I'm just back from a contractor that mills foam, plastics and aluminium with robot arms in its own halls. It repairs its machines itself and is tired of sending spindles away. It needs a liquid-cooled milling motor spindle with a tool clamp worked by hand. Including spares, it will take 200 a year.

**Ratings.** 3 kW continuous at 24,000 rpm, 25,000 rpm at most. The inverters on site give three-phase 400 V, 6 A, up to 416.7 Hz, and trip on a motor thermistor. Tools are HSK-C32 to DIN 69063, up to 0.5 kg with the cutter. Cutting forces reach 300 N, sideways or into the spindle, taken at the tool face. The complete rotor must be balanced to G0.4.

**On the arm.** At most 11 kg, and within 130 x 130 x 300 mm without tool, cable and hoses. Two arm plates are in use:
- One has clearance holes for M8 screws, 80 mm across and 100 mm along the spindle. Two 6 mm dowels stand 80 mm apart, 21 mm from the rear screws toward the tool.
- The other has M8 threads on the same 80 x 100 mm and can't be reached from behind. One fitter must manage the job alone.

**Services.** A nine-pole M17 cable plug and two 8 mm hoses, all leaving at the end away from the tool. The chiller gives 2 l/min of treated water at up to 3 bar.

**Surroundings.** Chips, dust and splashes: IP54. Spindles also lie on a shelf without a tool, and the socket must stay clean there. A water leak has to show before it reaches the winding.

**Repair.** Bearings wear out first. The customer wants to change them in its own workshop and keep the motor.

**Money.** They will pay about 4,800 euros, so our cost should stay near 2,700. We turn, mill, grind and balance in house, and buy castings, forgings, sheet work, mouldings, springs, heat treatment and coatings from firms nearby.

# The design

**What the cut and the inverter settle**

3 kW at 24,000 rpm is 3,000 W / 2,513 rad/s = 1.19 N m. The inverter ends at 416.7 Hz, so only a two-pole motor gets close to 25,000 rpm; four poles would stop at 12,500.

The worst side load is 300 N at the tool face. The front bearing pair is centred 52.5 mm behind that face and the rear bearing 154 mm further back. The pair then carries 300 x 206.5 / 154 = 402 N and the rear bearing 102 N. At most 300 N x 52.5 mm = 15.8 N m bends the shaft. Even in the 27.4 mm relief behind its neck that makes less than 8 MPa, which is small. Speed, heat and balance decide most sizes.

**A housing that is its own holder**

A round spindle in a split clamp is the usual alternative. It needs a second bored piece, and the clamp squeezes the bore around the motor. I make the housing a 114 mm square block with the mounting face on one side, which saves that piece and its cost.

The block is milled from 6061-T6 billet. The blank weighs 11.4 x 11.4 x 20.5 cm x 2.7 g/cm³ = 7.2 kg, about 43 euros at an assumed 6 euros/kg. A casting might save half of that, or about 4,300 euros a year. It would still need every bore machined, and pores could leak water. At 200 a year the billet wins.

**Two arm plates, one face**

For the plate with clearance holes, the face has four M8 threads 16 mm deep and two 6 mm dowel holes. For the threaded plate, screws through the whole block on 80 mm centres would cut the motor's bore, which is 88 mm or more across. Keyholes do the job instead. The fitter leaves four M8 screws standing in the plate, hangs the spindle on them and lets it slide 14 mm toward the tool. Bores leaning 25 degrees let a ball-end key in from the flanks. At an assumed 10 kN per screw and a friction of 0.15, the four hold 6 kN.

**Front bearings that pass over the nose**

The front bearings go on from the tool end. A 35 mm bore would run slower at the balls but can't pass the 38 mm seal seat, so I take a back-to-back pair of 40 x 62 x 12 hybrid bearings. Their speed factor is 51 mm x 25,000 = 1.28 million mm/min, which is high for grease.

They sit in a steel carrier. In a bare aluminium bore, 30 K of warming would open the 62 mm seat by 62 x 30 x 0.000012 = 0.02 mm. The inner spacer is 0.02 mm longer than the outer, which brings the preload down to an estimated 150 N.

**A rear bearing that follows the warm shaft**

Over 154 mm, a shaft 50 K warmer than the housing grows 0.09 mm. A fixed rear bearing would take that as load. Instead, a 20 x 42 x 12 bearing slides in its seat, pushed rearward by six springs of about 17 N each, 100 N together. With 300 N of cutting thrust, the front pair sees 400 N, and 428 N when the tool points up and 2.9 kg of rotor and tool weigh on it. It lifts off at about 2.83 x 150 = 425 N, so there is no margin. Before release, the inner spacer must get shorter, for more preload, or the springs weaker.

The rear carrier is steel, piloted in the housing and held by four M4 screws.

**Motor**

A magnet rotor would run cooler, but it costs more and needs retaining at this speed. The price aim decides for a bought frameless asynchronous motor with a copper cage: stator 80 mm across, stack 70 mm long, rotor 44.4 mm, air gap 0.3 mm. Rated torque asks for 1.19 / (2π x 0.0222² x 0.07) = 5.5 kPa of shear in the gap. Titanium rings hold the cage from both ends and take the first balancing cuts.

**Water round the stator, and a way out for leaks**

Long drillings in the housing would save a piece, but beside the coolant ports they run into the key bores. I shrink the stator into a grooved aluminium jacket. Water enters near the rear, winds down one half of the jacket, crosses over and winds up the other half in a 10 x 3.5 mm channel. For an estimated 550 W of loss, 2 l/min warms by 550 / (0.033 x 4,186) = 4 K.

Each end of the jacket has two O-rings with a 2 mm weep hole between them, opening on the face away from the arm. The housing bore steps from 88 to 94 mm toward the rear, so no O-ring rubs over an opening.

**Tool clamp and the hole for its key**

A bought 5 kN cartridge sits in the shaft. A 3 mm key turns its screw through a 4 mm hole in the nose, and two jaws spread inside the holder. A yellow aluminium ring covers the hole while the spindle runs. The ring turns 40 degrees between stops and clicks into both positions. On the shelf an acetal cap covers the whole nose. A plug in the socket would be smaller, but it would turn with the shaft and could be flung off at 25,000 rpm if forgotten. It would also leave 0.05 mm gaps round its skirt, and the 1.2 mm bore of the ring's stop pin open to small chips. So the cap grips the rim of the fixed front cap with an O-ring and stands still, 1.3 mm clear of all that turns. Fine dust could still creep in through the labyrinth's drains and its first 0.2 mm gap. Each spindle therefore needs a bag that closes, and has to go back into it, dry, for the shelf. The bag isn't in the model yet.

**Keeping chips out at 25,000 rpm**

A rubber lip on a 43 mm hub would rub at 56 m/s, which is too fast. Two interlocking stainless rings and the front cap form five gaps of 0.2 mm instead. Behind the first gap, six 2 mm holes drain to notches under the cap's rim. The motor room breathes through a membrane in the rear cover, so it doesn't draw dust in past the bearings.

**Pieces at 200 a year**

Everything made is cut from stock, except the coiled springs. Cover, cap and jacket are aluminium, anodised. The shaft is 16MnCr5, case-hardened for the taper and drive keys. Carriers and nuts are 42CrMo4, and the spacers bearing steel. Ground shoulders get small reliefs so the wheel can run out. The rating strip is laser-cut sheet.

**Leads**

Three phase leads and two thermistor leads lie half a turn round the rear carrier's hub as slack and rise through a grommet in its web. They end in a 13.5 mm insert that passes through the 16 mm hole in the cover, so the cover comes off without cutting a lead. Earth has its own screw on bare housing.

**Assembly and repair**

The stator, jacket and rear carrier go in from the rear as one unit. The shaft, with rotor, front bearings and carrier, goes in from the front. Springs, rear bearing and nut follow, then the front cap and closing ring. The rotor is trimmed with M3 screws in the labyrinth ring and the rear nut, and the rear cover closes the housing.

To change bearings, the workshop takes off the covers and the rear nut, undoes six M5 screws and presses the shaft forward out of the rear bearing, which is replaced anyway. The motor stays in use.

New bearings need their spacers ground to suit and the rotor trimmed again, which the customer's workshop may not be able to do. So we record each spindle's sizes, sell bearing sets with spacers ready ground to them, and offer a portable balancer.

**Check against the brief**

- 3 kW at 24,000 rpm: within the motor's rating, but how hot winding and rotor get in this jacket has to be worked out, then tested at full load. The inverter has 4 percent of frequency in hand for slip.
- 25,000 rpm: the inverter's upper limit; the rotor always slips a little below it, more so under load. The shaft's first critical speed with a 0.5 kg tool must be worked out before the first run.
- 400 V, 6 A, thermistor: met by the motor's rating, with no current to spare.
- HSK-C32, 0.5 kg, by hand: met, with one 3 mm key.
- 300 N: sideways, the shaft is strong enough, but the bearings' life under 402 N is still to be calculated from the maker's load ratings. Inward: missed by 3 N with the tool pointing up, until preload or springs are changed; then to be tested.
- G0.4: to be tested. For a rotor of about 2.4 kg it allows 0.37 g mm.
- 11 kg: met, 10.3 kg.
- 130 x 130 x 300 mm: met, 114 x 114 x 267.6 mm with the shelf cap on.
- Both arm plates: met. The keyholes have no dowels, so position there is set by hand.
- Plug, hoses, 2 l/min, 3 bar: connections met; pressure to be tested. The flow warms by only 4 K, but its pressure drop in the channel needs a sum.
- IP54: to be tested, above all at standstill.
- Clean socket: open until the bag is specified. The cap alone stops chips, but not all fine dust.
- Visible leak: met by the weep holes.
- Bearing change: met only in part. The motor stays, and the ready-ground spacers spare the workshop the grinding. Whether it can trim the rotor back to G0.4 with the balancer has not been tried.
- Grease life at this speed: to be tested.
- 2,700 euros: not costed.

**Still to do**

All three hold up the release, and so do the sums, changes and tests still open above.

1. Run the spindle to 25,000 rpm under its shelf cap, behind a guard, and see that the cap stays put.
2. Try a bearing change with workshop means and see whether the rotor gets back to G0.4.
3. Cost the spindle against the 2,700 euros, and price the spare sets and the balancer for the customer.

design.py (build123d, millimetres) builds the pieces and their assembly, and ends with product, the parts list, where each made piece names the folder of its shop programs. Its other words: bodies: what moves as one, the first standing still; joins: how the copies of a body hold; joints: a tree, each at 0 in the pose drawn; after: joints that move first; holds_by: the pair that keeps a setting, or hand, or load; loose: taken away before the rest moves; stops: copies that meet at the end of a range; couples: gears, screws, belts and cables; followers: pushed along until they touch; springs: their two ends; cables: drawn only; order: each copy with the way it comes from, and how far; show: about six seconds of the product at work; stands: false if it is held, hung or bolted down; mounted: what a wall, door or bench holds; part_of: the larger machine; in_place: wound, tied or threaded where it sits; carries: the load of its use; yearly: how many are made in a year; spec: the ratings, loads, sizes and flows of such a product; drives: what moves each axis; tools: tool points with their payload. Part 1 of 2:

FILE: design.py
"""Liquid-cooled milling motor spindle: 3 kW, 400 V, 25,000 rpm, manual HSK-C32 tool clamp.

z runs along the shaft from the face of the front cap toward the plug; the mounting face looks toward -y.
"""

from collections import namedtuple
from math import acos, cos, degrees, radians, sin, sqrt, tan

from build123d import *
from build123d.topology import SkipClean


Thread = namedtuple("Thread", "d pitch core clearance")
M2_5 = Thread(2.5, 0.45, 2.05, 2.7)
M3 = Thread(3, 0.5, 2.5, 3.4)
M4 = Thread(4, 0.7, 3.3, 4.5)
M5 = Thread(5, 0.8, 4.2, 5.5)
M6 = Thread(6, 1, 5, 6.6)
M6_FINE = Thread(6, 0.75, 5.3, 6.6)
M8 = Thread(8, 1.25, 6.8, 8.5)
M8_FINE = Thread(8, 1, 7, 9)
G1_8 = Thread(9.728, 0.907, 8.8, 10)  # ISO 228 pipe thread
drill_point, jig_drill_point = 140, 118
lead_in = 0.5
edge_break = 0.3
seat_play = 0.03  # ground pilots in fine-bored seats, H6/g5
land_play = 0.12  # the jacket's two end lands, H7/e8; anodising takes 0.035 of it
rib_play = 0.22  # between them, H7/c8; the shrunk-in stator takes 0.07 more
spigot_play = 0.1
shrink_fit, support_fit = 0.04, 0.03  # between ground faces, IT5 and IT6
labyrinth_fit = 0.02  # full speed takes 0.008 of it
stator_fit = 0.08  # in a fine-bored seat
bearing_fit = 0.01  # k5
pin_d, pin_length, pin_depth, pin_hole_d = 2, 6, 3.5, 2.2  # spring pins
clocking_angle = 90

# ISO 4762 screws: thread and length
cap_screws = {
    "Cover screw": (M4, 16), "Cap screw": (M4, 25), "Front carrier screw": (M5, 20), "Rear carrier screw": (M4, 12),
    "Labyrinth screw": (M3, 8), "Jacket screw": (M3, 12), "Earth screw": (M4, 8), "Bonding screw": (M4, 6), "Receptacle screw": (M2_5, 6),
}

# Washers for M4: bore, outside, thickness
Washer = namedtuple("Washer", "bore d t")
sealing_washer = Washer(4.5, 7, 1)
serrated_washer = Washer(4.3, 8, 0.5)  # DIN 6798 A

# O-rings: bore, cord
ORing = namedtuple("ORing", "bore cord")
cap_seal = ORing(92, 2.5)
cover_seal = ORing(115, 1.5)  # lies in a lobed groove
bore_seal = ORing(88, 2.5)
land_seal = ORing(86, 2.5)
front_backup, rear_backup = ORing(84, 2.5), ORing(91.5, 1.5)
labyrinth_seal = ORing(60, 2)
port_seal = ORing(7, 1.5)
plug_seal = ORing(16, 1)
tip_seal = ORing(101, 1.5)
plug_ring = ORing(16.4, 1.5)
gland_depth, gland_width = 0.8, 1.35  # in cords
seal_stretch = 0.2  # a groove's root over its ring's bore

# Housing
width = 114
half = width / 2
housing_front, housing_rear = 5, 210
housing_face_d, nose_angle = 102, 30
step = 3  # the mounting lands above the strip's bed
bed_y = step - half
facet_top, facet_foot_x, facet_foot = 32, 25, 15
cheek_y = -28  # where the upright facet meets the flank
corner_rear, corner_front = 12, 30  # the long facets on the far corners
recess_d, recess_floor = 96, 33
carrier_seat_d = 74
jacket_tip_d, jacket_land_d, jacket_d, rear_pilot_d = 88, 90, 92, 94  # stepped, so that no O-ring rubs over an opening
jacket_floor, jacket_step, jacket_rear = 60, 82, 195
jacket_front = jacket_floor + 0.5  # the jacket hangs on the rear carrier
notch_angles, notch_w, notch_floor = (0, 90, 180), 8, 6.5  # they drain the labyrinth, and take a blade that lifts the cap

# Rear of the housing: a lobe for each ear of the rear carrier and one for the earth screw; the cover's seal runs round them
ear_angles, ear_r, ear_z, ear_thread_depth = (55, 125, 235, 305), 52, 201.5, 9
seal_path_r, lobe_r, blend_r = 49.7, 7, 6  # the middle of the seal's groove
pocket_inset, ear_inset = 2, 2.8  # of the pocket's wall and the carrier's outline from it
cover_seat_d = 2 * (seal_path_r - pocket_inset)

# Mounting face: M8 threads and keyholes for ISO 4762 M8 on 80 x 100, dowel holes 6 H7
column_x = 40
mount_heights, mount_depth = (32, 132), 16
dowel_height, dowel_d, dowel_depth = 111, 6, 10
dowel_drill_d, dowel_drill_depth = 5.8, 11
keyhole_heights, keyhole_drop, keyhole_entry_d = (64, 164), 14, 18
keyhole_lip, keyhole_depth, keyhole_undercut = 7, 17, 17
key_bore_d, key_bore_lean = 11.1, 25
key_bore_aim = 4  # the bore points at the screw's socket, this far above its seat
key_bore_start, key_bore_length, key_spot_d = 3, 23.5, 14.3  # from there to a spot face in the flank

# Rating strip
strip_w, strip_play = 46, 0.1
strip_t = 2.66  # stays below the mounting lands
strip_front = facet_foot - step
strip_screws = [(x, z) for x in (-15.5, 15.5) for z in (46, dowel_height, 176)]
countersink_d = 6.3
torx_head_d, torx_rim, torx_length = 5.5, 0.3, 8  # ISO 14581 M3
strip_thread_depth = 6.5

# Cooling
port_x, port_y = 43, -36
passage_x = 44
passage_d, passage_depth, cross_height, cross_depth = 6, 35, 176, 35
port_thread_depth = 7
blank_length, blank_thread_depth = 8, 10  # DIN 906 screw plugs of the cross drillings
channel_w, channel_depth, channel_pitch, channel_count = 10, 3.5, 14, 7
channel_end, notch_start = 73, 63  # degrees to each side of a flank
channel_runout_d = 40
channel_heights = [cross_height - k * channel_pitch for k in range(channel_count)]
channel_path_r = jacket_d / 2 - channel_depth + channel_runout_d / 2
# Each end of the jacket has two O-rings; what seeps past the first leaves by a weep hole in the far face
land_seal_z, jacket_seal_z, front_backup_z, rear_backup_z = 75.5, 184.5, 64.5, 192.7
front_weep_z, rear_weep_z, weep_d = 71, 189.5, 2
m4_bore_d, m4_bore_depth = 7.5, 4.5  # counterbores
m3_bore_d, m3_bore_depth = 6, 3.5
sealed_bore_depth = m4_bore_depth + sealing_washer.t

# Rear cover
cover_t, cover_bevel = 13, 9
cover_top = housing_rear + cover_t
cover_spigot_z = 206.5
cover_pocket_d, cover_pocket_z = 83, 214
guard_d, guard_bore, guard_floor = 44, 36, 218  # the collar that keeps the leads off the rear nut
cover_screws = [(side * x, y) for side in (-1, 1) for x, y in ((50, -24), (44, 37))]
cover_thread_depth = 9
breather_xy = (0, 32)  # the motor room breathes here through a membrane, and draws nothing in at the nose
breather_af, breather_h, breather_length, breather_bore = 10, 4, 7, 3

# Motor receptacle, M17 x 1, nine poles
plug_y, plug_top = -32, 247.6
plug_flange, plug_flange_t, plug_screw_pitch = 22, 2.7, 16.5
plug_pocket, plug_pocket_depth = 22.4, 2.4
plug_seat = cover_top - plug_pocket_depth
plug_hole_d, plug_gland_d, plug_thread_depth = 16, 18.4, 4.5
plug_screws = [(i * plug_screw_pitch / 2, plug_y + j * plug_screw_pitch / 2) for i in (-1, 1) for j in (-1, 1)]
plug_body_d, plug_body_top = 21, 232
plug_thread_d, plug_thread_root, plug_thread_turns = 16.8, 15.7, 7
plug_collar_d, plug_ring_z, plug_collar_h = 18.4, 236.3, 4
plug_tooth = 0.6
plug_key = 1.5
insert_d, insert_front, insert_rear = 13.5, 217.5, 238
arrow_angle, arrow_z, arrow_w, arrow_depth = -100, 227.5, 3.2, 0.2  # shows where the cable's plug goes on
contact_tail, contact_tip = insert_front + 5, 245  # each crimp lies deep in a chamber of its own
phase_r, phase_angles = 4, (210, 270, 330)  # round the earth contact
signal_r, signal_angles = 4.6, (34, 62, 90, 118, 146)
power_barrel_d, signal_barrel_d = 2.4, 1.5

# Push-in fittings, G1/8 for 8 mm hose
fitting_d, fitting_shoulder, fitting_neck_d, fitting_neck = 13.6, 13.6, 11.4, 17.2
fitting_seam, seam_w = 16.2, 0.2
fitting_thread = 5.5
collar_stem_d, collar_t, fitting_h, hose_d = 9.6, 2.1, 20, 8
collar_foot, hose_stop = 12, 2

# Frameless motor
stator_d, stator_bore, air_gap = 80, 45, 0.3
stack_front, stack_rear = 88, 158
head_d, head_bore, head_length = 74, 50, 22
stator_slots, slot_circle_d, slot_length, slot_w = 18, 54, 8, 5  # each holds 25 conductors, a liner and a wedge
slot_mouth = 2  # open to the bore
rotor_d, rotor_bore = stator_bore - 2 * air_gap, 28
cage_d, cage_bore, cage_ring, cage_bars, bar_circle_d, bar_d = 43, 32, 8, 16, 38.5, 3.5
support_w = 6
rotor_shoulder = stack_front - cage_ring - support_w
rotor_seat_end = stack_rear + cage_ring + support_w
head_top = stack_rear + head_length
lead_circle_d = (head_d + head_bore) / 2
thermistor_angle, thermistor_size = 15, (4, 9, 2.5)
head_bevel, resin_t = 3, 1.5
resin_key_z, resin_key_w, resin_key_depth = 161, 5, 1.7  # two scallops in the jacket's bore
resin_key_r = stator_d / 2 + resin_key_depth - channel_runout_d / 2

# Spindle bearings: bore, outside, width, shoulders of inner and outer ring, balls
Bearing = namedtuple("Bearing", "bore d w inner outer balls")
front_bearing = Bearing(40, 62, 12, 47, 55.3, 19)  # 71908, a pair back to back
rear_bearing = Bearing(20, 42, 12, 27, 35.3, 12)  # 7004, its outer ring's high shoulder toward the springs
ball_d = 6.35
first_bearing_z, spacer_w, rear_bearing_z = 26, 8, 190
preload_step = 0.02  # the inner spacer is longer by this; it offsets the tight inner rings, and leaves the pair 150 N of preload
spacer_z = first_bearing_z + front_bearing.w
second_bearing_z = spacer_z + spacer_w
collar_z = second_bearing_z + front_bearing.w
inner_abutment_d, outer_abutment_d = 46, 56

# Shaft
tool_face, nose_d, ring_play = -10.5, 37.5, 0.1
labyrinth_seat_d, collar_w, neck_d, rear_shoulder_d, shaft_end = 38, 4, 34, 25, 216.5
hold_z, hold_d, hold_depth = 70, 4, 4  # holes for the hook spanner that holds the shaft
nut_pitch, relief_w, relief_depth, relief_overlap = 1, 2, 0.8, 0.3
seat_ramp = 1
ring_seat_z = 6.5  # the labyrinth ring grips only behind the socket, and leaves the taper true
undercut_w, undercut_depth = 1.6, 0.3  # grinding reliefs
Nut = namedtuple("Nut", "thread d w pin_circle_d pin_d pin_angles trim_angles")
front_nut = Nut(front_bearing.bore, 52, 9, 46, 3, (45, 135, 225, 315), ())
rear_nut = Nut(rear_bearing.bore, 32, 14, 26, 3, (90, 270), (45, 135, 225, 315))  # its locking screws stand clear of the housing
trim_depth = 3.2  # M3 threads in the rear nut and the labyrinth ring, for the screws that trim the balance
nut_pin_depth, nut_screw_z, nut_screw_length = 4, 3.5, 5
front_nut_z = first_bearing_z - front_nut.w
rear_nut_z = rear_bearing_z + rear_bearing.w

# Tool socket HSK-C32, DIN 69063. A shank's clamping holes lie in the plane of its drive slots, and so does the key hole.
gauge_d, gauge_depth, taper, taper_depth = 24, 3.2, 0.1, 8.8
socket_depth, socket_relief_d, socket_bore = 16.5, 23.8, 17
drive_key_w, drive_key_depths, drive_key_fillet, key_root_d = 6.8, (11.4, 13.4), 1.5, 23.28
socket_pocket_d, pocket_fillet = 25.5, 3  # an undercut that clears the shank's end
mouth_d = gauge_d + taper * gauge_depth
socket_floor = tool_face + socket_depth
clamp_z, key_hole_d = tool_face + 5, 4

# Clamp cartridge
cartridge_d, cartridge_length, cartridge_tip = 16.6, 43.1, tool_face - 5.8  # 0.2 short of the floor of a shank's bore
tail_d, tail_floor = 14, 28
fixing_z, fixing_length, fixing_tip_r = 13.5, 18, 2.5
fixing_cone = [(2.6, 0), (4.8, 4.5)]
jaw_w, jaw_floor, jaw_lift = 9, 3.5, 2
jaw_flank, jaw_nose, jaw_angle = 1.25, 3, 30  # the flank meets the shank's shoulder, 8.92 deep at 19 across, after 1.5 of lift
clamp_screw_d, clamp_screw_length, clamp_pitch = 6, 16, 0.75
clamp_collar_d, clamp_collar_w = 7.5, 2
clamp_turn = 360 * jaw_lift / clamp_pitch
ejector_d, ejector_y, ejector_stroke = 2, 5, 0.7  # it lifts the holder by 0.5

# Tip cap: covers the whole nose and grips the rim of the front cap, so it stands still if the spindle is started under it
tip_d, tip_end, tip_bevel, tip_travel = 50, -20, 1.3, 25
tip_foot_d, tip_brim_d, tip_brim_z = 72, 108, -3
tip_hollow_d, tip_mouth_d = 46, 68  # inside, at the floor and at the front cap's face
tip_rim, tip_floor, tip_seal_z, tip_squeeze = 4.5, cartridge_tip - 2, 2.5, 0.2  # squeezed lightly, to come off by hand

# Closing ring
ring_d, ring_front, ring_rear = 41, -8.4, -0.3
bead_d, bead_rear = 42.2, -6.3
key_hole_angle, ring_turn = 90, 40
detent_z, detent_ball_d, detent_hole_d = -2.9, 2.5, 1.5
detent_bore_d, detent_floor_r = 2.6, 13.6
detent_r = nose_d / 2 - sqrt(detent_ball_d**2 - detent_hole_d**2) / 2 - 0.02
stop_angle, stop_z, stop_slot_w, stop_pin_r = 180, -4.5, 2.2, 14.3  # the pin is punched inward to free the ring
balance_angle, balance_d, balance_depth = 313, 30, 1  # a scallop in the bore offsets the slot and the holes
balance_z, balance_w = -7.8, 3.5

# Labyrinth: five cylindrical gaps between interlocking ribs
gap, rib_w, rib_h = 0.2, 2.4, 3
labyrinth_d, labyrinth_hub_d, labyrinth_sleeve_d = 63, 43, 41
labyrinth_front, labyrinth_hub_z, labyrinth_floor = -1.5, 0.3, 3.5
groove_w = rib_w + 2 * gap
ring_grooves = [labyrinth_hub_d / 2 + k * (groove_w + rib_w) for k in range(2)]  # inner radii
cover_groove = ring_grooves[0] + gap + rib_w
cover_rib_z = labyrinth_floor + gap
labyrinth_wall_z, labyrinth_seal_z = 10, 9.2
retainer_d, retainer_z, retainer_circle_d, retainer_thread_depth = 74.5, 20, 69, 5
ring_nip = 0.02  # the cover's spigot squeezes the outer rings by this
sleeve_slot_w = 8  # the taper screws key the labyrinth ring in two slots
key_slot_d, key_slot_w, key_slot_r = 25, 4, 39  # with the cap off, a 3 mm key reaches the taper screws here
trim_circle_d = 2 * cover_groove + groove_w  # under a rib; a puller that stands on the tool face takes these threads too
drain_d, drain_z, gutter_w = 2, 5.9, 2.15  # six drains lead from a gutter behind the first gap to one under the cap's rim
inner_gutter_d, outer_gutter_d, drain_angles = 66, 92, range(0, 360, 60)

# Front cap and carriers
cap_d, cap_face_d, cap_rim_z = 101, 97, 1.2  # the tip cap grips the rim
cap_rear, cap_seal_z = 15, 10.5
cap_circle_d, cap_screw_start = 81, 30
pad_bore, pad_d, pad_slot_w, pad_slot_z, rim_gap = 75, 90, 11.1, 18, 0.2  # the cap stands on the carrier on six pads
bolt_count = 6
carrier_front, carrier_rear, carrier_flange_d, carrier_circle_d = 24, 62, 95, 85
carrier_thread_depth = 13
rear_flange_top, rear_hub_d, rear_hub_z, rear_blank_d = 205.5, 51, 182, 113
rear_web_z, rear_skirt_bore, rear_spigot_z = 200.5, 76.6, 193  # the spigot centres the jacket
rear_nose_d, rear_nose_z, rear_nose_bore, rear_floor = 43, 175, 26, 184.5  # the nose keeps its distance from the live winding head
rear_circle_d, rear_thread_depth = 86, 6
window_d, window_circle_d, window_angles = 10, -2 * plug_y, (270, 30, 90, 150, 210)  # the first takes the leads
thrust_w, thrust_bore = 4, 29
Spring = namedtuple("Spring", "wire d coils free fitted")
preload_spring = Spring(0.7, 5, 6, 12.3, 9)  # six give 100 N; with 300 N of thrust that is under the front pair's lift-off, 425 N
detent_spring = Spring(0.35, 2.4, 4, 4.2, 3.3)  # 3.5 N
spring_circle_d, spring_pocket_d, spring_count = 35, 5.3, 6
spring_floor = rear_bearing_z - thrust_w - preload_spring.fitted

# Wiring
grommet_bore, grommet_d, grommet_lip = 7, 12, 1.5
earth_angle, earth_z = 25, rear_flange_top + 0.2
lug_slot_w, lug_slot_top = 8, 212  # room in the cover for the earth lug and its screw
bond_angle, lug_t, lug_length, lug_barrel_z = 330, 0.8, 12, 1.8


def polar(r, angle):
    return r * cos(radians(angle)), r * sin(radians(angle))


def circle(d, count=bolt_count, start=0):
    return [polar(d / 2, start + 360 * k / count) for k in range(count)]


def groove(d, root, z0, z1):
    """Corners of a square groove in the diameter d, from z0 to z1."""
    return [(d, z0), (root, z0), (root, z1), (d, z1)]


def gland_sizes(ring, z):
    """Root diameter and both walls of the groove for an O-ring at z."""
    return ring.bore + seal_stretch, z - gland_width * ring.cord / 2, z + gland_width * ring.cord / 2


def gland(d, ring, z):
    return groove(d, *gland_sizes(ring, z))


def tube(bore, d, z0, z1, bevel=0):
    return [(bore, z0, bevel), (d, z0, bevel), (d, z1, bevel), (bore, z1, bevel)]


def contour(profile):
    """(radius, z) points of a closed profile whose corners are (diameter, z) or (diameter, z, chamfer)."""
    corners = [Vector(corner[0] / 2, corner[1]) for corner in profile]
    points = []
    for k, (here, (_, _, *bevel)) in enumerate(zip(corners, profile)):
        neighbours = corners[k - 1], corners[(k + 1) % len(corners)]
        points += [here + (other - here).normalized() * bevel[0] for other in neighbours] if any(bevel) else [here]
    return [(p.X, p.Y) for p in points]


def half_section(profile):
    with BuildSketch(Plane.XZ) as sketch:
        Polygon(*contour(profile), align=None)
    return sketch.sketch


def turned(profile):
    with BuildPart() as piece:
        revolve(half_section(profile), Axis.Z)
    return piece.part


def point_length(d, angle=drill_point):
    return d / 2 / tan(radians(angle / 2))


def core_depth(thread, depth):
    return depth + 2 * thread.pitch


def drilled(d, depth, angle=drill_point):
    """The room of a blind drilled hole, from z = 0 down."""
    return turned([(0, 0), (0, -depth - point_length(d, angle)), (d, -depth), (d, 0)])


def tapped(thread, depth):
    """The room of a blind tapped hole, from z = 0 down."""
    deep = core_depth(thread, depth)
    return turned([(0, 0), (0, -deep - point_length(thread.core)), (thread.core, -deep), (thread.core, -depth), (thread.d, -depth), (thread.d, 0)])


def radial(angle, z, r=0):
    """A place at radius r whose own z points away from the shaft."""
    return Rot(0, 0, angle) * Pos(r, 0, z) * Rot(0, 90, 0)


def sloping_facet(side):
    corner, foot = Vector(side * half, -half, facet_top), Vector(side * facet_foot_x, -half, facet_foot)
    root = Vector(side * strip_w / 2, bed_y, strip_front)
    return Plane(root, z_dir=(foot - corner).cross(root - corner) * side)


def long_facet(side):
    lean = (corner_rear - corner_front) / (housing_rear - housing_front)
    return Plane((side * (half - corner_rear / 2), half - corner_rear / 2, housing_rear), z_dir=(side, 1, lean))


def key_bore(side, z):
    """The mouth of a bore through which a ball-end key reaches the screw in a keyhole."""
    way = Vector(*polar(1, 90 - side * key_bore_lean))
    return Plane(Vector(side * column_x, keyhole_lip + key_bore_aim - half, z) + way * (key_bore_start + key_bore_length), z_dir=way)


def key_corner(radius, d):
    """Centre of a round that touches both a drive key's flank and the diameter d."""
    x = drive_key_w / 2 + radius
    return x, sqrt((d / 2 - radius) ** 2 - x**2)


def lobed_arcs(inset, angles):
    """Anticlockwise round the rear bore, with a lobe at each angle: each arc's centre, its end, and whether it turns clockwise."""
    blend_circle_r = seal_path_r + blend_r
    spread = degrees(acos((blend_circle_r**2 + ear_r**2 - (lobe_r + blend_r) ** 2) / (2 * blend_circle_r * ear_r)))
    arcs = []
    for angle in angles:
        lobe = Vector(polar(ear_r, angle))
        before, after = (Vector(polar(blend_circle_r, angle + side * spread)) for side in (-1, 1))
        arcs += [
            (Vector(), before.normalized() * (seal_path_r - inset), False),
            (before, lobe + (before - lobe).normalized() * (lobe_r - inset), True),
            (lobe, lobe + (after - lobe).normalized() * (lobe_r - inset), False),
            (after, after.normalized() * (seal_path_r - inset), True),
        ]
    return arcs


def lobed(z, inset, angles):
    arcs = lobed_arcs(inset, angles)
    with BuildSketch(Plane.XY.offset(z)) as outline:
        with BuildLine():
            for (_, start, _), (centre, end, clockwise) in zip([arcs[-1], *arcs], arcs):
                RadiusArc(start, end, (end - centre).length * (1 if clockwise else -1))
        make_face()
    return outline.sketch


def in_columns(heights):
    return [(x, z) for x in (-column_x, column_x) for z in heights]


mounting_face = Plane.XZ.offset(half)
strip_bed = Plane.XZ.offset(-bed_y)
front_pin, rear_pin = polar(retainer_circle_d / 2, clocking_angle), polar(rear_circle_d / 2, clocking_angle)
earth_xy, bond_xy = polar(ear_r, earth_angle), polar(window_circle_d / 2, bond_angle)
ears, lobe_angles = [polar(ear_r, angle) for angle in ear_angles], (earth_angle, *ear_angles)
balance_xy = polar((nose_d - balance_d) / 2 + balance_depth, balance_angle)
windows = [polar(window_circle_d / 2, angle) for angle in window_angles]
ports, passages = ([(side * x, port_y) for side in (-1, 1)] for x in (port_x, passage_x))
power_poles = [*(polar(phase_r, angle) for angle in phase_angles), (0, 0)]  # U, V, W, earth
signal_poles = [polar(signal_r, angle) for angle in signal_angles]
cover_outline = [(-half, bed_y), (half, bed_y), (half, half - corner_rear), (half - corner_rear, half), (corner_rear - half, half), (-half, half - corner_rear)]
cover_bevels = [(cover_outline[k], cover_outline[k + 1]) for k in (0, 2, 3, 4)]
ON_FLOOR = (Align.CENTER, Align.CENTER, Align.MIN)

# Turned profiles: (diameter, z, chamfer), up the outside and down the inside.
swing_d = 1.5 * width
stator_seat_d, stator_entry_d = stator_d - stator_fit, stator_d + 0.4
housing_profile = [
    (recess_d, notch_floor + 1.8), (recess_d + 1.2, notch_floor + 0.3), (recess_d + 1.2, housing_front), (housing_face_d, housing_front),
    (swing_d, housing_front + (swing_d - housing_face_d) / 2 * tan(radians(nose_angle))), (swing_d, housing_rear),
    (rear_pilot_d + 1, housing_rear), (rear_pilot_d + 1, ear_z), (rear_pilot_d, ear_z - 1.2),
    (rear_pilot_d, rear_weep_z - 1.1), (jacket_d, rear_weep_z - 3),
    (jacket_d, jacket_step - 0.5), (jacket_land_d, jacket_step - 3.5),
    (jacket_land_d, front_weep_z - 1.1), (jacket_tip_d, front_weep_z - 3.5),
    (jacket_tip_d, jacket_floor), (carrier_seat_d, jacket_floor, lead_in), (carrier_seat_d, recess_floor, lead_in), (recess_d, recess_floor),
]
tip_land_d, front_land_d, rib_d, rear_land_d = jacket_tip_d - land_play, jacket_land_d - rib_play, jacket_d - rib_play, rear_pilot_d - land_play
jacket_profile = [
    (head_d + 2, jacket_front, lead_in), (tip_land_d, jacket_front, 1), *gland(tip_land_d, front_backup, front_backup_z),
    (tip_land_d, front_weep_z + 1.5), (front_land_d, front_weep_z + 1.5, edge_break), *gland(front_land_d, land_seal, land_seal_z),
    (front_land_d, jacket_step), (rib_d, jacket_step, lead_in), *gland(rib_d, bore_seal, jacket_seal_z),
    (rib_d, rear_weep_z + 1), (rear_land_d, rear_weep_z + 1, edge_break), *gland(rear_land_d, rear_backup, rear_backup_z),
    (rear_land_d, jacket_rear, edge_break), (stator_entry_d, jacket_rear, edge_break),
    (stator_entry_d, stack_rear + 2), (stator_seat_d, stack_rear + 1),
    (stator_seat_d, stack_front), (head_d + 2, stack_front),
]
gutter_front = housing_front - rim_gap
gutter_rear = gutter_front + gutter_w
cap_profile = [
    (labyrinth_d + gap, 0, edge_break), (cap_face_d, 0), (cap_d, cap_rim_z), (cap_d, gutter_front),
    *groove(recess_d - spigot_play, outer_gutter_d, gutter_front, gutter_rear)[1:], *gland(recess_d - spigot_play, cap_seal, cap_seal_z),
    (recess_d - spigot_play, cap_rear, 1), (pad_d, cap_rear), (pad_d, carrier_front, edge_break),
    (pad_bore, carrier_front, edge_break), (pad_bore, cap_rear), (labyrinth_d + gap, cap_rear, 1),
    *groove(labyrinth_d + gap, inner_gutter_d, gutter_rear, gutter_front),
]
front_journal_d, rear_journal_d = front_bearing.bore + bearing_fit, rear_bearing.bore + bearing_fit
rotor_seat_d, ring_seat_d, nose_journal_d = rotor_bore + shrink_fit, labyrinth_seat_d + labyrinth_fit, nose_d - ring_play
shaft_profile = [
    (mouth_d, tool_face, edge_break), (nose_journal_d, tool_face, edge_break), (nose_journal_d, ring_seat_z - seat_ramp), (ring_seat_d, ring_seat_z),
    (ring_seat_d, front_nut_z), (front_nut.thread, front_nut_z + seat_ramp),
    (front_nut.thread, first_bearing_z - relief_w), (front_nut.thread - 2 * relief_depth, first_bearing_z - relief_w),
    (front_nut.thread - 2 * relief_depth, first_bearing_z + relief_overlap), (front_journal_d, first_bearing_z + relief_overlap),
    *groove(front_journal_d, front_bearing.bore - 2 * undercut_depth, collar_z - undercut_w, collar_z)[:3],
    (inner_abutment_d, collar_z, edge_break), (inner_abutment_d, collar_z + collar_w), (neck_d, collar_z + 2 * collar_w), (neck_d, rotor_shoulder, edge_break),
    *groove(rotor_seat_d, rotor_bore - 2 * undercut_depth, rotor_shoulder, rotor_shoulder + undercut_w)[1:],
    (rotor_seat_d, rotor_seat_end), (rear_shoulder_d, rotor_seat_end + 2.5), (rear_shoulder_d, rear_bearing_z, edge_break),
    *groove(rear_journal_d, rear_bearing.bore - 2 * undercut_depth, rear_bearing_z, rear_bearing_z + undercut_w)[1:],
    (rear_journal_d, rear_nut_z - relief_overlap), (rear_nut.thread - 2 * relief_depth, rear_nut_z - relief_overlap),
    (rear_nut.thread - 2 * relief_depth, rear_nut_z + relief_w), (rear_nut.thread, rear_nut_z + relief_w),
    (rear_nut.thread, shaft_end, relief_depth), (0, shaft_end),
    (0, tail_floor), (tail_d, tail_floor), (tail_d, socket_floor, lead_in), (socket_bore, socket_floor),
    (socket_bore, tool_face + drive_key_depths[0]), (socket_relief_d, tool_face + drive_key_depths[0]),
    (socket_relief_d, tool_face + taper_depth), (mouth_d - taper * taper_depth, tool_face + taper_depth),
]
front_seat_d, rear_seat_d = front_bearing.d, rear_bearing.d + 0.01  # H5 and G5
front_carrier_profile = [
    (front_seat_d, carrier_front, lead_in), (carrier_flange_d, carrier_front, lead_in), (carrier_flange_d, recess_floor, lead_in),
    *groove(carrier_seat_d - seat_play, carrier_seat_d - 2 * undercut_depth, recess_floor, recess_floor + undercut_w)[1:],
    (carrier_seat_d - seat_play, carrier_rear, lead_in), (outer_abutment_d, carrier_rear, lead_in), (outer_abutment_d, collar_z),
    *groove(front_seat_d, front_seat_d + 2 * undercut_depth, collar_z, collar_z - undercut_w)[1:],
]
carrier_pilot_d, rear_spigot_d = rear_pilot_d - seat_play, stator_entry_d - 0.05
rear_carrier_profile = [
    (rear_nose_bore, rear_nose_z, edge_break), (rear_nose_d, rear_nose_z, 1), (rear_nose_d, rear_hub_z - 1), (rear_hub_d, rear_hub_z + 1.5),
    (rear_hub_d, rear_spigot_z), (rear_spigot_d, rear_spigot_z, lead_in), (rear_spigot_d, jacket_rear), (carrier_pilot_d, jacket_rear, edge_break),
    *groove(carrier_pilot_d, rear_pilot_d - 2 * undercut_depth, ear_z - undercut_w, ear_z)[:3],
    (rear_blank_d, ear_z), (rear_blank_d, rear_flange_top), (rear_seat_d, rear_flange_top, lead_in),
    *groove(rear_seat_d, rear_bearing.d + 2 * undercut_depth, rear_floor + undercut_w, rear_floor)[:3], (rear_nose_bore, rear_floor),
]
labyrinth_ring_profile = [
    (labyrinth_seat_d, labyrinth_hub_z, edge_break), (labyrinth_hub_d, labyrinth_hub_z), (labyrinth_hub_d, labyrinth_front, edge_break),
    (labyrinth_d - gap, labyrinth_front, edge_break), (labyrinth_d - gap, labyrinth_floor + rib_h),
    (labyrinth_hub_d, labyrinth_floor + rib_h), (labyrinth_hub_d, labyrinth_wall_z), (labyrinth_sleeve_d, labyrinth_wall_z + 1),
    (labyrinth_sleeve_d, front_nut_z), (labyrinth_seat_d, front_nut_z, edge_break),
]
outer_rib_d = 2 * (cover_groove + groove_w + rib_w)
labyrinth_cover_profile = [
    (labyrinth_hub_d + 2 * gap, cover_rib_z, edge_break), (outer_rib_d, cover_rib_z, edge_break), (outer_rib_d, cover_rib_z + rib_h),
    (labyrinth_d, cover_rib_z + rib_h, lead_in), *gland(labyrinth_d, labyrinth_seal, labyrinth_seal_z), (labyrinth_d, retainer_z),
    (retainer_d, retainer_z), (retainer_d, carrier_front, edge_break), (front_seat_d - spigot_play, carrier_front),
    (front_seat_d - spigot_play, first_bearing_z + ring_nip, edge_break), (outer_abutment_d, first_bearing_z + ring_nip, edge_break),
    (outer_abutment_d, labyrinth_wall_z), (labyrinth_hub_d + 2 * gap, labyrinth_wall_z, edge_break),
]
# Both spacers are ground to suit the measured bearings and journal: the outer sets the nip, the inner the preload.
inner_spacer_profile = tube(front_bearing.bore + 0.05, inner_abutment_d, 0, spacer_w + preload_step, edge_break)
outer_spacer_profile = tube(outer_abutment_d, front_seat_d - 0.05, 0, spacer_w, edge_break)
support_bore = rotor_seat_d - support_fit
support_profile = tube(support_bore, cage_d, 0, support_w, lead_in)
thrust_profile = [
    (thrust_bore, 0, edge_break), (rear_bearing.d - spigot_play, 0, edge_break), (rear_bearing.d - spigot_play, thrust_w, edge_break),
    (rear_bearing.outer + 0.7, thrust_w), (rear_bearing.outer + 0.7, thrust_w - 1), (thrust_bore, thrust_w - 1),
]
closing_ring_profile = [
    (nose_d, ring_front, edge_break), (bead_d, ring_front, 0.6), (bead_d, bead_rear - 0.3), (ring_d, bead_rear),
    (ring_d, ring_rear, edge_break), (nose_d, ring_rear, edge_break),
]
tip_bore = cap_d + 0.2
tip_gland = cap_d + 2 * (tip_seal.cord - tip_squeeze), *gland_sizes(tip_seal, tip_seal_z)[:0:-1]
tip_profile = [
    (0, tip_end), (tip_d, tip_end, tip_bevel), (tip_foot_d, tip_brim_z), (tip_brim_d, tip_brim_z, tip_bevel),
    (tip_brim_d, tip_rim, edge_break), (tip_bore, tip_rim, lead_in), *groove(tip_bore, *tip_gland),
    (tip_bore, 0), (tip_mouth_d, 0), (tip_hollow_d, tip_floor), (0, tip_floor),
]


def nut_profile(nut):
    """z = 0 is the spanner's side, z = w bears on the inner ring."""
    return [(nut.thread, 0), (nut.d, 0, lead_in), (nut.d, nut.w - 1), (nut.pin_circle_d, nut.w), (nut.thread, nut.w)]


# ---- Made pieces


def make_housing():
    with BuildPart() as housing:
        with BuildSketch(Plane.YZ):
            Polygon((bed_y, 0), (half, 0), (half, housing_rear), (bed_y, housing_rear), (-half, housing_rear - step), (-half, facet_foot), (bed_y, strip_front), align=None)
        extrude(amount=half, both=True)
        revolve(half_section(housing_profile), Axis.Z, mode=Mode.INTERSECT)
        with BuildSketch(strip_bed):
            Rectangle(strip_w, 2 * cover_top)
        extrude(amount=step, mode=Mode.SUBTRACT)

        # Facets
        with BuildPart(mode=Mode.SUBTRACT):
            with BuildSketch():
                Polygon((strip_w / 2, bed_y), (strip_w / 2, -half), (half, -half), (half, cheek_y), align=None)
            extrude(amount=2 * facet_top)
            split(bisect_by=sloping_facet(1), keep=Keep.TOP)
            mirror(about=Plane.YZ)
        for side in (-1, 1):
            split(bisect_by=long_facet(side), keep=Keep.BOTTOM)

        # Keyholes and their key bores
        entries = in_columns([z - keyhole_drop for z in keyhole_heights])
        slots = in_columns([z - keyhole_drop / 2 for z in keyhole_heights])
        with BuildSketch(mounting_face):
            with Locations(entries):
                Circle(keyhole_entry_d / 2)
            with Locations(slots):
                SlotCenterToCenter(keyhole_drop, M8.clearance, rotation=90)
        extrude(amount=-keyhole_depth, mode=Mode.SUBTRACT)
        with BuildSketch(mounting_face.offset(-keyhole_lip)):
            with Locations(slots):
                SlotCenterToCenter(keyhole_drop, keyhole_undercut, rotation=90)
        extrude(amount=keyhole_lip - keyhole_depth, mode=Mode.SUBTRACT)
        with Locations([key_bore(side, z) for side in (-1, 1) for z in keyhole_heights]):
            Cylinder(key_spot_d / 2, half, align=ON_FLOOR, mode=Mode.SUBTRACT)
            add(drilled(key_bore_d, key_bore_length), mode=Mode.SUBTRACT)

        # Holes in the mounting face and under the strip
        with Locations(mounting_face):
            with Locations(in_columns(mount_heights)):
                add(tapped(M8, mount_depth), mode=Mode.SUBTRACT)
            with Locations(in_columns([dowel_height])):
                Cylinder(dowel_d / 2, 2 * dowel_depth, mode=Mode.SUBTRACT)
                add(drilled(dowel_drill_d, dowel_drill_depth), mode=Mode.SUBTRACT)
        with Locations(strip_bed):
            with Locations(strip_screws):
                add(tapped(M3, strip_thread_depth), mode=Mode.SUBTRACT)

        # Coolant passages
        with Locations(Plane.XY.offset(housing_rear)), Locations(passages):
            add(drilled(passage_d, passage_depth), mode=Mode.SUBTRACT)
            Cylinder(port_seal.bore / 2 + port_seal.cord, 2 * gland_depth * port_seal.cord, mode=Mode.SUBTRACT)
        with Locations((0, port_y)), Locations(radial(0, cross_height, half), radial(180, cross_height, half)):
            add(tapped(M8_FINE, blank_thread_depth), mode=Mode.SUBTRACT)
            add(drilled(M8_FINE.core, cross_depth), mode=Mode.SUBTRACT)
        with Locations(radial(90, front_weep_z), radial(90, rear_weep_z)):
            Cylinder(weep_d / 2, width, align=ON_FLOOR, mode=Mode.SUBTRACT)

        # Notches under the cap's rim
        with BuildSketch(Plane.XY.offset(notch_floor)):
            for angle in notch_angles:
                Rectangle(half, notch_w, rotation=angle, align=(Align.MIN, Align.CENTER))
        extrude(amount=-notch_floor, mode=Mode.SUBTRACT)

        # Groove of the cover's seal; seats of the earth lug and of the rear carrier's ears, left bare
        with BuildPart(mode=Mode.SUBTRACT):
            for side, mode in ((-1, Mode.ADD), (1, Mode.SUBTRACT)):
                extrude(lobed(housing_rear, side * gland_width * cover_seal.cord / 2, lobe_angles), -gland_depth * cover_seal.cord, mode=mode)
        extrude(lobed(earth_z, pocket_inset, lobe_angles), cover_t, mode=Mode.SUBTRACT)
        extrude(lobed(ear_z, pocket_inset, ear_angles), earth_z - ear_z, mode=Mode.SUBTRACT)
        with Locations((*earth_xy, earth_z), *[(*xy, ear_z) for xy in ears]):
            add(tapped(M4, ear_thread_depth), mode=Mode.SUBTRACT)

        # Threads for the rear cover and the front carrier
        with Locations(Plane.XY.offset(housing_rear)), Locations(cover_screws):
            add(tapped(M4, cover_thread_depth), mode=Mode.SUBTRACT)
        with Locations(Pos(0, 0, recess_floor) * Rot(180, 0, 0)), Locations(circle(carrier_circle_d)):
            add(tapped(M5, carrier_thread_depth), mode=Mode.SUBTRACT)
    return housing.part


def make_rating_strip():
    """Lies flat: y along the spindle, z = 0 on the bed."""
    with BuildPart() as strip:
        with BuildSketch(Plane.YZ):
            Polygon((strip_front + edge_break, 0), (housing_rear, 0), (housing_rear, strip_t), (strip_front + strip_t, strip_t), (strip_front + edge_break, edge_break), align=None)
        extrude(amount=strip_w / 2 - strip_play, both=True)
        with Locations(Plane.XY.offset(strip_t)), Locations(strip_screws):
            CounterSinkHole(M3.clearance / 2, countersink_d / 2, counter_sink_angle=90)
    return strip.part


def make_rear_cover():
    with BuildPart() as cover:
        with BuildSketch(Plane.XY.offset(housing_rear)):
            Polygon(*cover_outline, align=None)
        extrude(amount=cover_t)
        for start, end in cover_bevels:
            outward = (Vector(end) - Vector(start)).normalized().cross(Vector(0, 0, 1))
            split(bisect_by=Plane((*start, cover_top - cover_bevel), z_dir=outward + Vector(0, 0, 1)), keep=Keep.BOTTOM)
        spigot_d = cover_seat_d - spigot_play
        revolve(half_section([(0, cover_spigot_z), (spigot_d, cover_spigot_z, lead_in), (spigot_d, housing_rear), (0, housing_rear)]), Axis.Z)
        revolve(half_section(tube(guard_d, cover_pocket_d, cover_spigot_z, cover_pocket_z)), Axis.Z, mode=Mode.SUBTRACT)
        Cylinder(guard_bore / 2, guard_floor, align=ON_FLOOR, mode=Mode.SUBTRACT)
        with BuildSketch(Plane.XY.offset(lug_slot_top)):
            SlotCenterPoint(polar(cover_pocket_d / 2, earth_angle), earth_xy, lug_slot_w)
        extrude(amount=cover_spigot_z - lug_slot_top, mode=Mode.SUBTRACT)

        # Seat of the receptacle
        with BuildSketch(Plane.XY.offset(plug_seat)), Locations((0, plug_y)):
            RectangleRounded(plug_pocket, plug_pocket, (plug_pocket - plug_screw_pitch) / 2)
        extrude(amount=plug_pocket_depth, mode=Mode.SUBTRACT)
        with Locations((0, plug_y, plug_seat)):
            CounterBoreHole(plug_hole_d / 2, plug_gland_d / 2, gland_depth * plug_seal.cord)
        with Locations(Plane.XY.offset(plug_seat)), Locations(plug_screws):
            add(tapped(M2_5, plug_thread_depth), mode=Mode.SUBTRACT)

        # Screws, coolant ports and breather
        with Locations(Plane.XY.offset(cover_top)):
            with Locations(cover_screws):
                CounterBoreHole(M4.clearance / 2, m4_bore_d / 2, m4_bore_depth)
            with Locations(ports):
                add(tapped(G1_8, port_thread_depth), mode=Mode.SUBTRACT)
            with Locations(passages):
                Hole(passage_d / 2)
            with Locations(breather_xy):
                Hole(M6_FINE.d / 2)
    return cover.part


def make_front_cap():
    with BuildPart() as cap:
        revolve(half_section(cap_profile), Axis.Z)
        with Locations(Rot(180, 0, 0)), Locations(circle(cap_circle_d, start=cap_screw_start)):
            CounterBoreHole(M4.clearance / 2, m4_bore_d / 2, sealed_bore_depth)
        with BuildSketch(Plane.XY.offset(pad_slot_z)), PolarLocations(carrier_circle_d / 2, bolt_count):
            Rectangle(pad_d - pad_bore, pad_slot_w)
        extrude(amount=carrier_front - pad_slot_z, mode=Mode.SUBTRACT)
        with Locations([radial(angle, drain_z) for angle in drain_angles]):
            Cylinder(drain_d / 2, cap_d, align=ON_FLOOR, mode=Mode.SUBTRACT)
    return cap.part


def jacket_layer(z, start, end):
    """The jacket's section at z, sunk between two angles on each half."""
    with BuildSketch(Plane.XY.offset(z)) as layer:
        Circle(rib_d / 2)
        Circle(stator_d / 2 + 1, mode=Mode.SUBTRACT)
        for first, last in ((start, end), (180 - end, 180 - start)):
            SlotArc(Edge.make_circle(channel_path_r, start_angle=first, end_angle=last), channel_runout_d, mode=Mode.SUBTRACT)
    return layer.sketch


def resin_keys():
    with BuildSketch(Plane.XY.offset(resin_key_z)) as keys, Locations(circle(2 * resin_key_r, 2, 90)):
        Circle(channel_runout_d / 2)
    return keys.sketch


def make_cooling_jacket():
    """The coolant winds down one half, crosses over in the lowest channel and winds up the other half."""
    with SkipClean(), BuildPart() as jacket:
        revolve(half_section(jacket_profile), Axis.Z)
        revolve(half_section(tube(stator_d + 3, width, channel_heights[-1] - channel_w / 2, cross_height + channel_w / 2)), Axis.Z, mode=Mode.SUBTRACT)
        with Locations(Plane.XY.offset(jacket_rear)), Locations(circle(rear_circle_d)):
            add(tapped(M3, rear_thread_depth), mode=Mode.SUBTRACT)
        with Locations((*rear_pin, jacket_rear)):
            add(drilled(pin_d, pin_depth), mode=Mode.SUBTRACT)

        # Channels and notched ribs in turn; each land stays a face of its own
        for k, z in enumerate(channel_heights[:-1]):
            extrude(jacket_layer(z + channel_w / 2, -channel_end, channel_end), -channel_w, clean=False)
            notch = sorted((-1) ** k * angle for angle in (notch_start, channel_end))
            extrude(jacket_layer(z - channel_w / 2, *notch), channel_w - channel_pitch, clean=False)
        extrude(jacket_layer(channel_heights[-1] + channel_w / 2, -channel_end, 90), -channel_w, clean=False)
        extrude(resin_keys(), resin_key_w, clean=False, mode=Mode.SUBTRACT)
    return jacket.part


def make_shaft():
    with BuildPart() as shaft:
        revolve(half_section(shaft_profile), Axis.Z)

        # Two drive keys of unequal height are left standing in the socket, the high one under the key hole
        key_top = Plane.XY.offset(tool_face + drive_key_depths[0])
        with BuildSketch(key_top) as pockets:
            Circle(socket_pocket_d / 2)
            Rectangle(drive_key_w, nose_d, mode=Mode.SUBTRACT)
            fillet([v for v in pockets.vertices() if abs(v.X) < drive_key_w], pocket_fillet)
            x, y = key_corner(drive_key_fillet, key_root_d)
            with Locations((x, 0), (-x, 0)):
                SlotCenterToCenter(2 * y, 2 * drive_key_fillet, rotation=90)
        extrude(amount=socket_depth - drive_key_depths[0], mode=Mode.SUBTRACT)
        with BuildSketch(key_top):
            Circle(socket_relief_d / 2)
            Rectangle(nose_d, nose_d, align=(Align.CENTER, Align.MAX), mode=Mode.INTERSECT)
        extrude(amount=drive_key_depths[1] - drive_key_depths[0], mode=Mode.SUBTRACT)

        for angle, z, d in ((key_hole_angle, clamp_z, key_hole_d), (stop_angle, stop_z, pin_d)):
            with Locations(radial(angle, z)):
                Cylinder(d / 2, nose_d, align=ON_FLOOR, mode=Mode.SUBTRACT)
        with Locations(radial(key_hole_angle, fixing_z)):
            Cylinder(M6.d / 2, 2 * nose_d, mode=Mode.SUBTRACT)
        with Locations(radial(0, detent_z, nose_d / 2)):
            add(drilled(detent_bore_d, nose_d / 2 - detent_floor_r, jig_drill_point), mode=Mode.SUBTRACT)
        with Locations(radial(0, hold_z, neck_d / 2), radial(180, hold_z, neck_d / 2)):
            add(drilled(hold_d, hold_depth, jig_drill_point), mode=Mode.SUBTRACT)
    return shaft.part


def make_front_carrier():
    with BuildPart() as carrier:
        revolve(half_section(front_carrier_profile), Axis.Z)
        with Locations(Plane.XY.offset(carrier_rear)):
            with Locations(circle(carrier_circle_d)):
                Hole(M5.clearance / 2)
            with Locations(circle(cap_circle_d, start=cap_screw_start)):
                Hole(M4.d / 2)
        with Locations(Pos(0, 0, carrier_front) * Rot(180, 0, 0)), Locations(circle(retainer_circle_d)):
            add(tapped(M3, retainer_thread_depth), mode=Mode.SUBTRACT)
        with Locations(Pos(*front_pin, carrier_front) * Rot(180, 0, 0)):
            add(drilled(pin_d, pin_depth), mode=Mode.SUBTRACT)
    return carrier.part


def make_rear_carrier():
    """A bearing shield: piloted in the housing and bolted to it by four ears. It carries the jacket."""
    with BuildPart() as carrier:
        revolve(half_section(rear_carrier_profile), Axis.Z)
        revolve(half_section(tube(rear_hub_d, rear_skirt_bore, rear_spigot_z, rear_web_z)), Axis.Z, mode=Mode.SUBTRACT)
        with BuildPart(mode=Mode.SUBTRACT):
            with Locations((0, 0, ear_z)):
                Cylinder(width, cover_t, align=ON_FLOOR)
            extrude(lobed(ear_z, ear_inset, ear_angles), cover_t, mode=Mode.SUBTRACT)
        with Locations(Plane.XY.offset(rear_flange_top)):
            with Locations(ears):
                Hole(M4.clearance / 2)
            with Locations(circle(rear_circle_d)):
                CounterBoreHole(M3.clearance / 2, m3_bore_d / 2, m3_bore_depth)
            with Locations(windows):
                Hole(window_d / 2)
            with Locations(bond_xy):
                Hole(M4.d / 2)
            with Locations(rear_pin):
                Hole(pin_hole_d / 2)
        with BuildSketch(Plane.XY.offset(rear_floor)), Locations(circle(spring_circle_d, spring_count)):
            Circle(spring_pocket_d / 2)
        extrude(amount=spring_floor - rear_floor, mode=Mode.SUBTRACT)
    return carrier.part


def make_labyrinth_ring():
    with BuildPart() as ring:
        revolve(half_section(labyrinth_ring_profile), Axis.Z)
        for r in ring_grooves:
            revolve(half_section(tube(2 * r, 2 * (r + groove_w), labyrinth_floor, labyrinth_floor + rib_h)), Axis.Z, mode=Mode.SUBTRACT)
        with BuildSketch(Plane.XY.offset(labyrinth_wall_z)):
            Rectangle(labyrinth_d, sleeve_slot_w, rotation=key_hole_angle)
        extrude(amount=front_nut_z - labyrinth_wall_z, mode=Mode.SUBTRACT)
        with Locations(Pos(0, 0, labyrinth_front) * Rot(180, 0, 0)), Locations(circle(trim_circle_d, start=key_hole_angle)):
            add(tapped(M3, trim_depth), mode=Mode.SUBTRACT)
    return ring.part


def make_labyrinth_cover():
    """The fixed half of the labyrinth; its spigot clamps the front outer rings."""
    with BuildPart() as cover:
        revolve(half_section(labyrinth_cover_profile), Axis.Z)
        revolve(half_section(tube(2 * cover_groove, 2 * (cover_groove + groove_w), cover_rib_z, cover_rib_z + rib_h)), Axis.Z, mode=Mode.SUBTRACT)
        with Locations(Plane.XY.offset(carrier_front)):
            with Locations(circle(retainer_circle_d)):
                Hole(M3.clearance / 2)
            with Locations(front_pin):
                Hole(pin_hole_d / 2)
        with Locations((*polar(key_slot_r, key_hole_angle), fixing_z)):
            Cylinder(key_slot_d / 2, key_slot_w, mode=Mode.SUBTRACT)
    return cover.part


def lock_nut(nut):
    with BuildPart() as piece:
        revolve(half_section(nut_profile(nut)), Axis.Z)
        for angles, hole in ((nut.pin_angles, drilled(nut.pin_d, nut_pin_depth)), (nut.trim_angles, tapped(M3, trim_depth))):
            for angle in angles:
                with Locations(Pos(*polar(nut.pin_circle_d / 2, angle)) * Rot(180, 0, 0)):
                    add(hole, mode=Mode.SUBTRACT)
        with Locations(radial(0, nut_screw_z)):
            Cylinder(M4.d / 2, 2 * nut.d, mode=Mode.SUBTRACT)
    return piece.part


def make_front_nut():
    return lock_nut(front_nut)


def make_rear_nut():
    return lock_nut(rear_nut)


def make_inner_spacer():
    return turned(inner_spacer_profile)


def make_outer_spacer():
    return turned(outer_spacer_profile)


def make_support_ring():
    return turned(support_profile)


def make_thrust_ring():
    return turned(thrust_profile)


def make_closing_ring():
    with BuildPart() as ring:
        revolve(half_section(closing_ring_profile), Axis.Z)
        slot = half_section(tube(nose_d - 2, bead_d, stop_z - stop_slot_w / 2, stop_z + stop_slot_w / 2))
        revolve(slot.rotate(Axis.Z, stop_angle - ring_turn), Axis.Z, ring_turn, mode=Mode.SUBTRACT)
        with Locations(radial(stop_angle, stop_z), radial(stop_angle - ring_turn, stop_z)):
            Cylinder(stop_slot_w / 2, bead_d, align=ON_FLOOR, mode=Mode.SUBTRACT)
        with Locations(radial(0, detent_z), radial(-ring_turn, detent_z)):
            Cylinder(detent_hole_d / 2, bead_d, align=ON_FLOOR, mode=Mode.SUBTRACT)
        with Locations(radial(key_hole_angle - ring_turn, clamp_z)):
            Cylinder(key_hole_d / 2, bead_d, align=ON_FLOOR, mode=Mode.SUBTRACT)
        with Locations((*balance_xy, balance_z)):
            Cylinder(balance_d / 2, balance_w, align=ON_FLOOR, mode=Mode.SUBTRACT)
    return ring.part


def make_tip_cap():
    """Covers the nose while the spindle lies without a holder; an O-ring keeps it on the front cap, clear of all that turns."""
    return turned(tip_profile)


def coil(spring):
    """The tube that the fitted coil fills."""
    return turned(tube(spring.d - 2 * spring.wire, spring.d, 0, spring.fitted))


def make_preload_spring():
    return coil(preload_spring)


def make_detent_spring():
    return coil(detent_spring)


# ---- Bought pieces


def winding_slots():
    with BuildSketch(Plane.XY.offset(stack_front)) as slots, PolarLocations(slot_circle_d / 2, stator_slots):
        SlotOverall(slot_length, slot_w)
    return slots.sketch

def make_stator_stack():
    """Its insulated 0.35 mm laminations, like the rotor's, are one solid."""
    with BuildPart() as stack:
        revolve(half_section(tube(stator_bore, stator_d, stack_front, stack_rear, lead_in)), Axis.Z)
        extrude(winding_slots(), stack_rear - stack_front, mode=Mode.SUBTRACT)
        with BuildSketch(Plane.XY.offset(stack_front)), PolarLocations(stator_bore / 2, stator_slots):
            Rectangle(slot_length / 2, slot_mouth)
        extrude(amount=stack_rear - stack_front, mode=Mode.SUBTRACT)
    return stack.part


def make_stator_winding():
    with BuildPart() as winding:
        extrude(winding_slots(), stack_rear - stack_front)
        for root, crown in ((stack_front, stack_front - head_length), (stack_rear, head_top)):
            revolve(half_section([(head_bore, root), (head_d, root), (head_d, crown, head_bevel), (head_bore, crown, head_bevel)]), Axis.Z)
    return winding.part


def make_front_potting():
    """Encloses the whole winding head."""
    crown, bore = stack_front - head_length, head_bore - 2 * resin_t
    return turned([
        (bore, stack_front), (bore, crown - resin_t, head_bevel), (head_d + 2, crown - resin_t), (head_d + 2, stack_front),
        (head_d, stack_front), (head_d, crown, head_bevel), (head_bore, crown, head_bevel), (head_bore, stack_front),
    ])


def make_rear_potting():
    """Leads the winding head's heat into the jacket, and keys the stator there when the jacket runs hot."""
    top = head_top - head_bevel
    with BuildPart() as resin:
        extrude(resin_keys(), resin_key_w)
        Cylinder(head_d / 2 + 1, head_top, align=ON_FLOOR, mode=Mode.SUBTRACT)
        revolve(half_section([(head_d, stack_rear), (stator_seat_d, stack_rear), (stator_seat_d, stack_rear + 1), (stator_entry_d, stack_rear + 2), (stator_entry_d, top), (head_d, top)]), Axis.Z)
    return resin.part


def rotor_bars():
    with BuildSketch(Plane.XY.offset(stack_front)) as bars, PolarLocations(bar_circle_d / 2, cage_bars):
        Circle(bar_d / 2)
    return bars.sketch


def make_rotor_stack():
    with BuildPart() as stack:
        revolve(half_section(tube(rotor_bore, rotor_d, stack_front, stack_rear, edge_break)), Axis.Z)
        extrude(rotor_bars(), stack_rear - stack_front, mode=Mode.SUBTRACT)
    return stack.part


def make_rotor_cage():
    with BuildPart() as cage:
        extrude(rotor_bars(), stack_rear - stack_front)
        for z in (stack_front - cage_ring, stack_rear):
            revolve(half_section(tube(cage_bore, cage_d, z, z + cage_ring)), Axis.Z)
    return cage.part


def make_thermistor():
    with BuildPart() as bead:
        Box(*thermistor_size, align=ON_FLOOR)
        fillet(bead.edges().filter_by(Axis.Y).group_by(Axis.Z)[-1], 1)
    return bead.part


def make_inner_ring(bearing):
    """The ceramic balls and their cage are one solid with it."""
    pitch_d = (bearing.bore + bearing.d) / 2
    with BuildPart() as ring:
        revolve(half_section(tube(bearing.bore, bearing.inner, 0, bearing.w, edge_break)), Axis.Z)
        with Locations((0, 0, bearing.w / 2)), PolarLocations(pitch_d / 2, bearing.balls, 180 / bearing.balls):
            Sphere(ball_d / 2)
        revolve(half_section(tube(pitch_d - 1, pitch_d + 2, 2, bearing.w - 2)), Axis.Z)
    return ring.part


def make_outer_ring(bearing):
    """With its raceway and two gap seals; both shoulders are drawn equally high."""
    lip_d, w = bearing.inner + 0.1, bearing.w
    with BuildPart() as ring:
        revolve(half_section([(bearing.outer, 0), (bearing.d, 0, lead_in), (bearing.d, w, lead_in), (bearing.outer, w), *groove(bearing.outer, lip_d, w - 0.5, w - 1.3), *groove(bearing.outer, lip_d, 1.3, 0.5)]), Axis.Z)
        with Locations((0, 0, w / 2)):
            Torus((bearing.bore + bearing.d) / 4, ball_d / 2 + 0.02, mode=Mode.SUBTRACT)
    return ring.part


def make_cartridge_body():
    tail, end = tail_d - seat_play, cartridge_tip + cartridge_length
    with BuildPart() as body:
        revolve(half_section([(0, cartridge_tip), (cartridge_d, cartridge_tip, 0.8), (cartridge_d, socket_floor, edge_break), (tail, socket_floor), (tail, end, lead_in), (0, end)]), Axis.Z)
        for angle in (key_hole_angle, key_hole_angle + 180):
            with Locations(radial(angle, clamp_z, jaw_floor)):
                Box(jaw_w + 0.06, jaw_w + 0.06, cartridge_d, align=ON_FLOOR, mode=Mode.SUBTRACT)
            with Locations(radial(angle, fixing_z, fixing_tip_r)):
                add(turned([(0, -1), (fixing_cone[0][0], -1), *fixing_cone, (0, fixing_cone[1][1])]), mode=Mode.SUBTRACT)
        with Locations(radial(key_hole_angle, clamp_z)):
            Cylinder(clamp_screw_d / 2 + 0.03, cartridge_d, mode=Mode.SUBTRACT)
            Cylinder(clamp_collar_d / 2 + 0.1, clamp_collar_w + 0.1, mode=Mode.SUBTRACT)
        with Locations((0, ejector_y, cartridge_tip)):
            add(turned([(0, 0), (ejector_d + 0.06, 0), *groove(ejector_d + 0.06, ejector_d + 1, 2, 3 + ejector_stroke), (ejector_d + 0.06, jaw_w), (0, jaw_w)]), mode=Mode.SUBTRACT)
    return body.part


def make_clamp_jaw():
    """Slides along y. Its 30 degree flank draws the holder in; the ramp under its nose drives the ejector."""
    edge, crest, slope = jaw_w / 2, cartridge_d - 0.1, tan(radians(jaw_angle))
    with BuildPart() as jaw:
        with BuildSketch(Plane.YZ):
            Polygon((jaw_floor, ejector_stroke - edge), (ejector_y, -edge), (crest, -edge), (crest, edge), (jaw_floor, edge), align=None)
        extrude(amount=edge, both=True)
        revolve(half_section([
            (0, -edge), (crest - 2 * jaw_nose * slope, -edge), (crest, jaw_nose - edge), (crest, edge - jaw_flank * slope), (crest - 2 * jaw_flank, edge), (0, edge),
        ]), Axis.Z, mode=Mode.INTERSECT)
        Cylinder(clamp_screw_d / 2, 2 * crest, rotation=(90, 0, 0), mode=Mode.SUBTRACT)
    return jaw.part


def hex_socket(z, across_flats):
    with BuildSketch(Plane.XY.offset(z)) as socket:
        RegularPolygon(across_flats / 2, 6, major_radius=False)
    return socket.sketch


def make_clamp_screw():
    end = clamp_screw_length / 2
    with BuildPart() as screw:
        revolve(half_section([(0, -end), (clamp_screw_d, -end, lead_in), *groove(clamp_screw_d, clamp_collar_d, -clamp_collar_w / 2, clamp_collar_w / 2), (clamp_screw_d, end, lead_in), (0, end)]), Axis.Z)
        extrude(hex_socket(end, 3), -3.5, mode=Mode.SUBTRACT)
    return screw.part


def make_ejector():
    top = clamp_z - jaw_w / 2 - cartridge_tip
    return turned([(0, -ejector_stroke), (ejector_d, -ejector_stroke), *groove(ejector_d, ejector_d + 0.8, 2, 3), (ejector_d, top - 0.6), (0.1, top), (0, top)])


def make_taper_screw():
    with BuildPart() as screw:
        revolve(half_section([(0, 0), *fixing_cone, (M6.d, fixing_cone[1][1] + 1), (M6.d, fixing_length, lead_in), (0, fixing_length)]), Axis.Z)
        extrude(hex_socket(fixing_length, 3), -3.5, mode=Mode.SUBTRACT)
    return screw.part


def make_receptacle_shell():
    rim, collar_front, collar_rear = plug_top - plug_tooth, plug_ring_z - plug_collar_h / 2, plug_ring_z + plug_collar_h / 2
    crests = [corner for k in range(plug_thread_turns) for corner in ((plug_thread_root, collar_rear + k + 0.8), (plug_thread_d, collar_rear + k + 1.3))]
    neck = plug_thread_root + 0.6
    with BuildPart() as shell:
        revolve(half_section([
            (insert_d, insert_front), (plug_hole_d - 0.2, insert_front, lead_in), (plug_hole_d - 0.2, plug_seat), (plug_body_d, plug_seat),
            (plug_body_d, plug_body_top, edge_break), (neck, plug_body_top), (neck, collar_front), (plug_collar_d, collar_front, edge_break),
            (plug_collar_d, collar_rear, edge_break), (plug_thread_root, collar_rear), *crests, (plug_thread_root, rim - 1), (plug_thread_root, rim), (insert_d, rim),
        ]), Axis.Z)
        with Locations((0, 0, plug_ring_z)):
            Torus((plug_ring.bore + plug_ring.cord) / 2, plug_ring.cord / 2, mode=Mode.SUBTRACT)

        # Three flats for the quick-lock nut, and teeth on the rim
        with BuildSketch(Plane.XY.offset(collar_rear + 0.5)), PolarLocations(plug_thread_root / 2 - 0.1, 3, -80):
            Rectangle(2, plug_thread_d / 2, align=(Align.MIN, Align.CENTER))
        extrude(amount=plug_top - collar_rear, mode=Mode.SUBTRACT)
        with Locations([(*polar((insert_d + plug_thread_root) / 4 - 0.05, angle), rim) for angle in (-117, -88)]):
            Cone(0.45, 0.15, plug_tooth, align=ON_FLOOR)

        with BuildSketch(Plane((*polar(plug_body_d / 2 - arrow_depth, arrow_angle), arrow_z), x_dir=(0, 0, 1), z_dir=(*polar(1, arrow_angle), 0))):
            RegularPolygon(arrow_w / sqrt(3), 3)
        extrude(amount=1, mode=Mode.SUBTRACT)

        with BuildSketch(Plane.XY.offset(plug_seat)):
            RectangleRounded(plug_flange, plug_flange, (plug_flange - plug_screw_pitch) / 2)
            Circle(insert_d / 2, mode=Mode.SUBTRACT)
        extrude(amount=plug_flange_t)
        with Locations((0, 0, plug_seat)), GridLocations(plug_screw_pitch, plug_screw_pitch, 2, 2):
            Cylinder(M2_5.clearance / 2, plug_flange_t, align=ON_FLOOR, mode=Mode.SUBTRACT)
            with Locations((0, 0, plug_flange_t)):
                Cylinder(M2_5.d, plug_body_top - plug_seat - plug_flange_t, align=ON_FLOOR, mode=Mode.SUBTRACT)

        # A key lets the insert and the cable's plug in one way only
        with Locations((0, insert_d / 2, insert_front)):
            Box(plug_key, plug_key, rim - insert_front, align=ON_FLOOR)
    return shell.part


def make_receptacle_insert():
    """The keyed plug of all inner leads: it passes through the cover and latches in the shell. The latch is left out."""
    with BuildPart() as insert:
        with BuildSketch(Plane.XY.offset(insert_front)):
            Circle(insert_d / 2)
            for poles, d in ((power_poles, power_barrel_d), (signal_poles, signal_barrel_d)):
                with Locations(poles):
                    Circle(d / 2, mode=Mode.SUBTRACT)
            with Locations((0, insert_d / 2)):
                Rectangle(plug_key, plug_key, mode=Mode.SUBTRACT)
        extrude(amount=insert_rear - insert_front)
    return insert.part


def make_contact(barrel_d, pin_d):
    return turned([(0, contact_tail), (barrel_d, contact_tail), (barrel_d, insert_rear), (pin_d, insert_rear), (pin_d, contact_tip, 0.2), (0, contact_tip)])
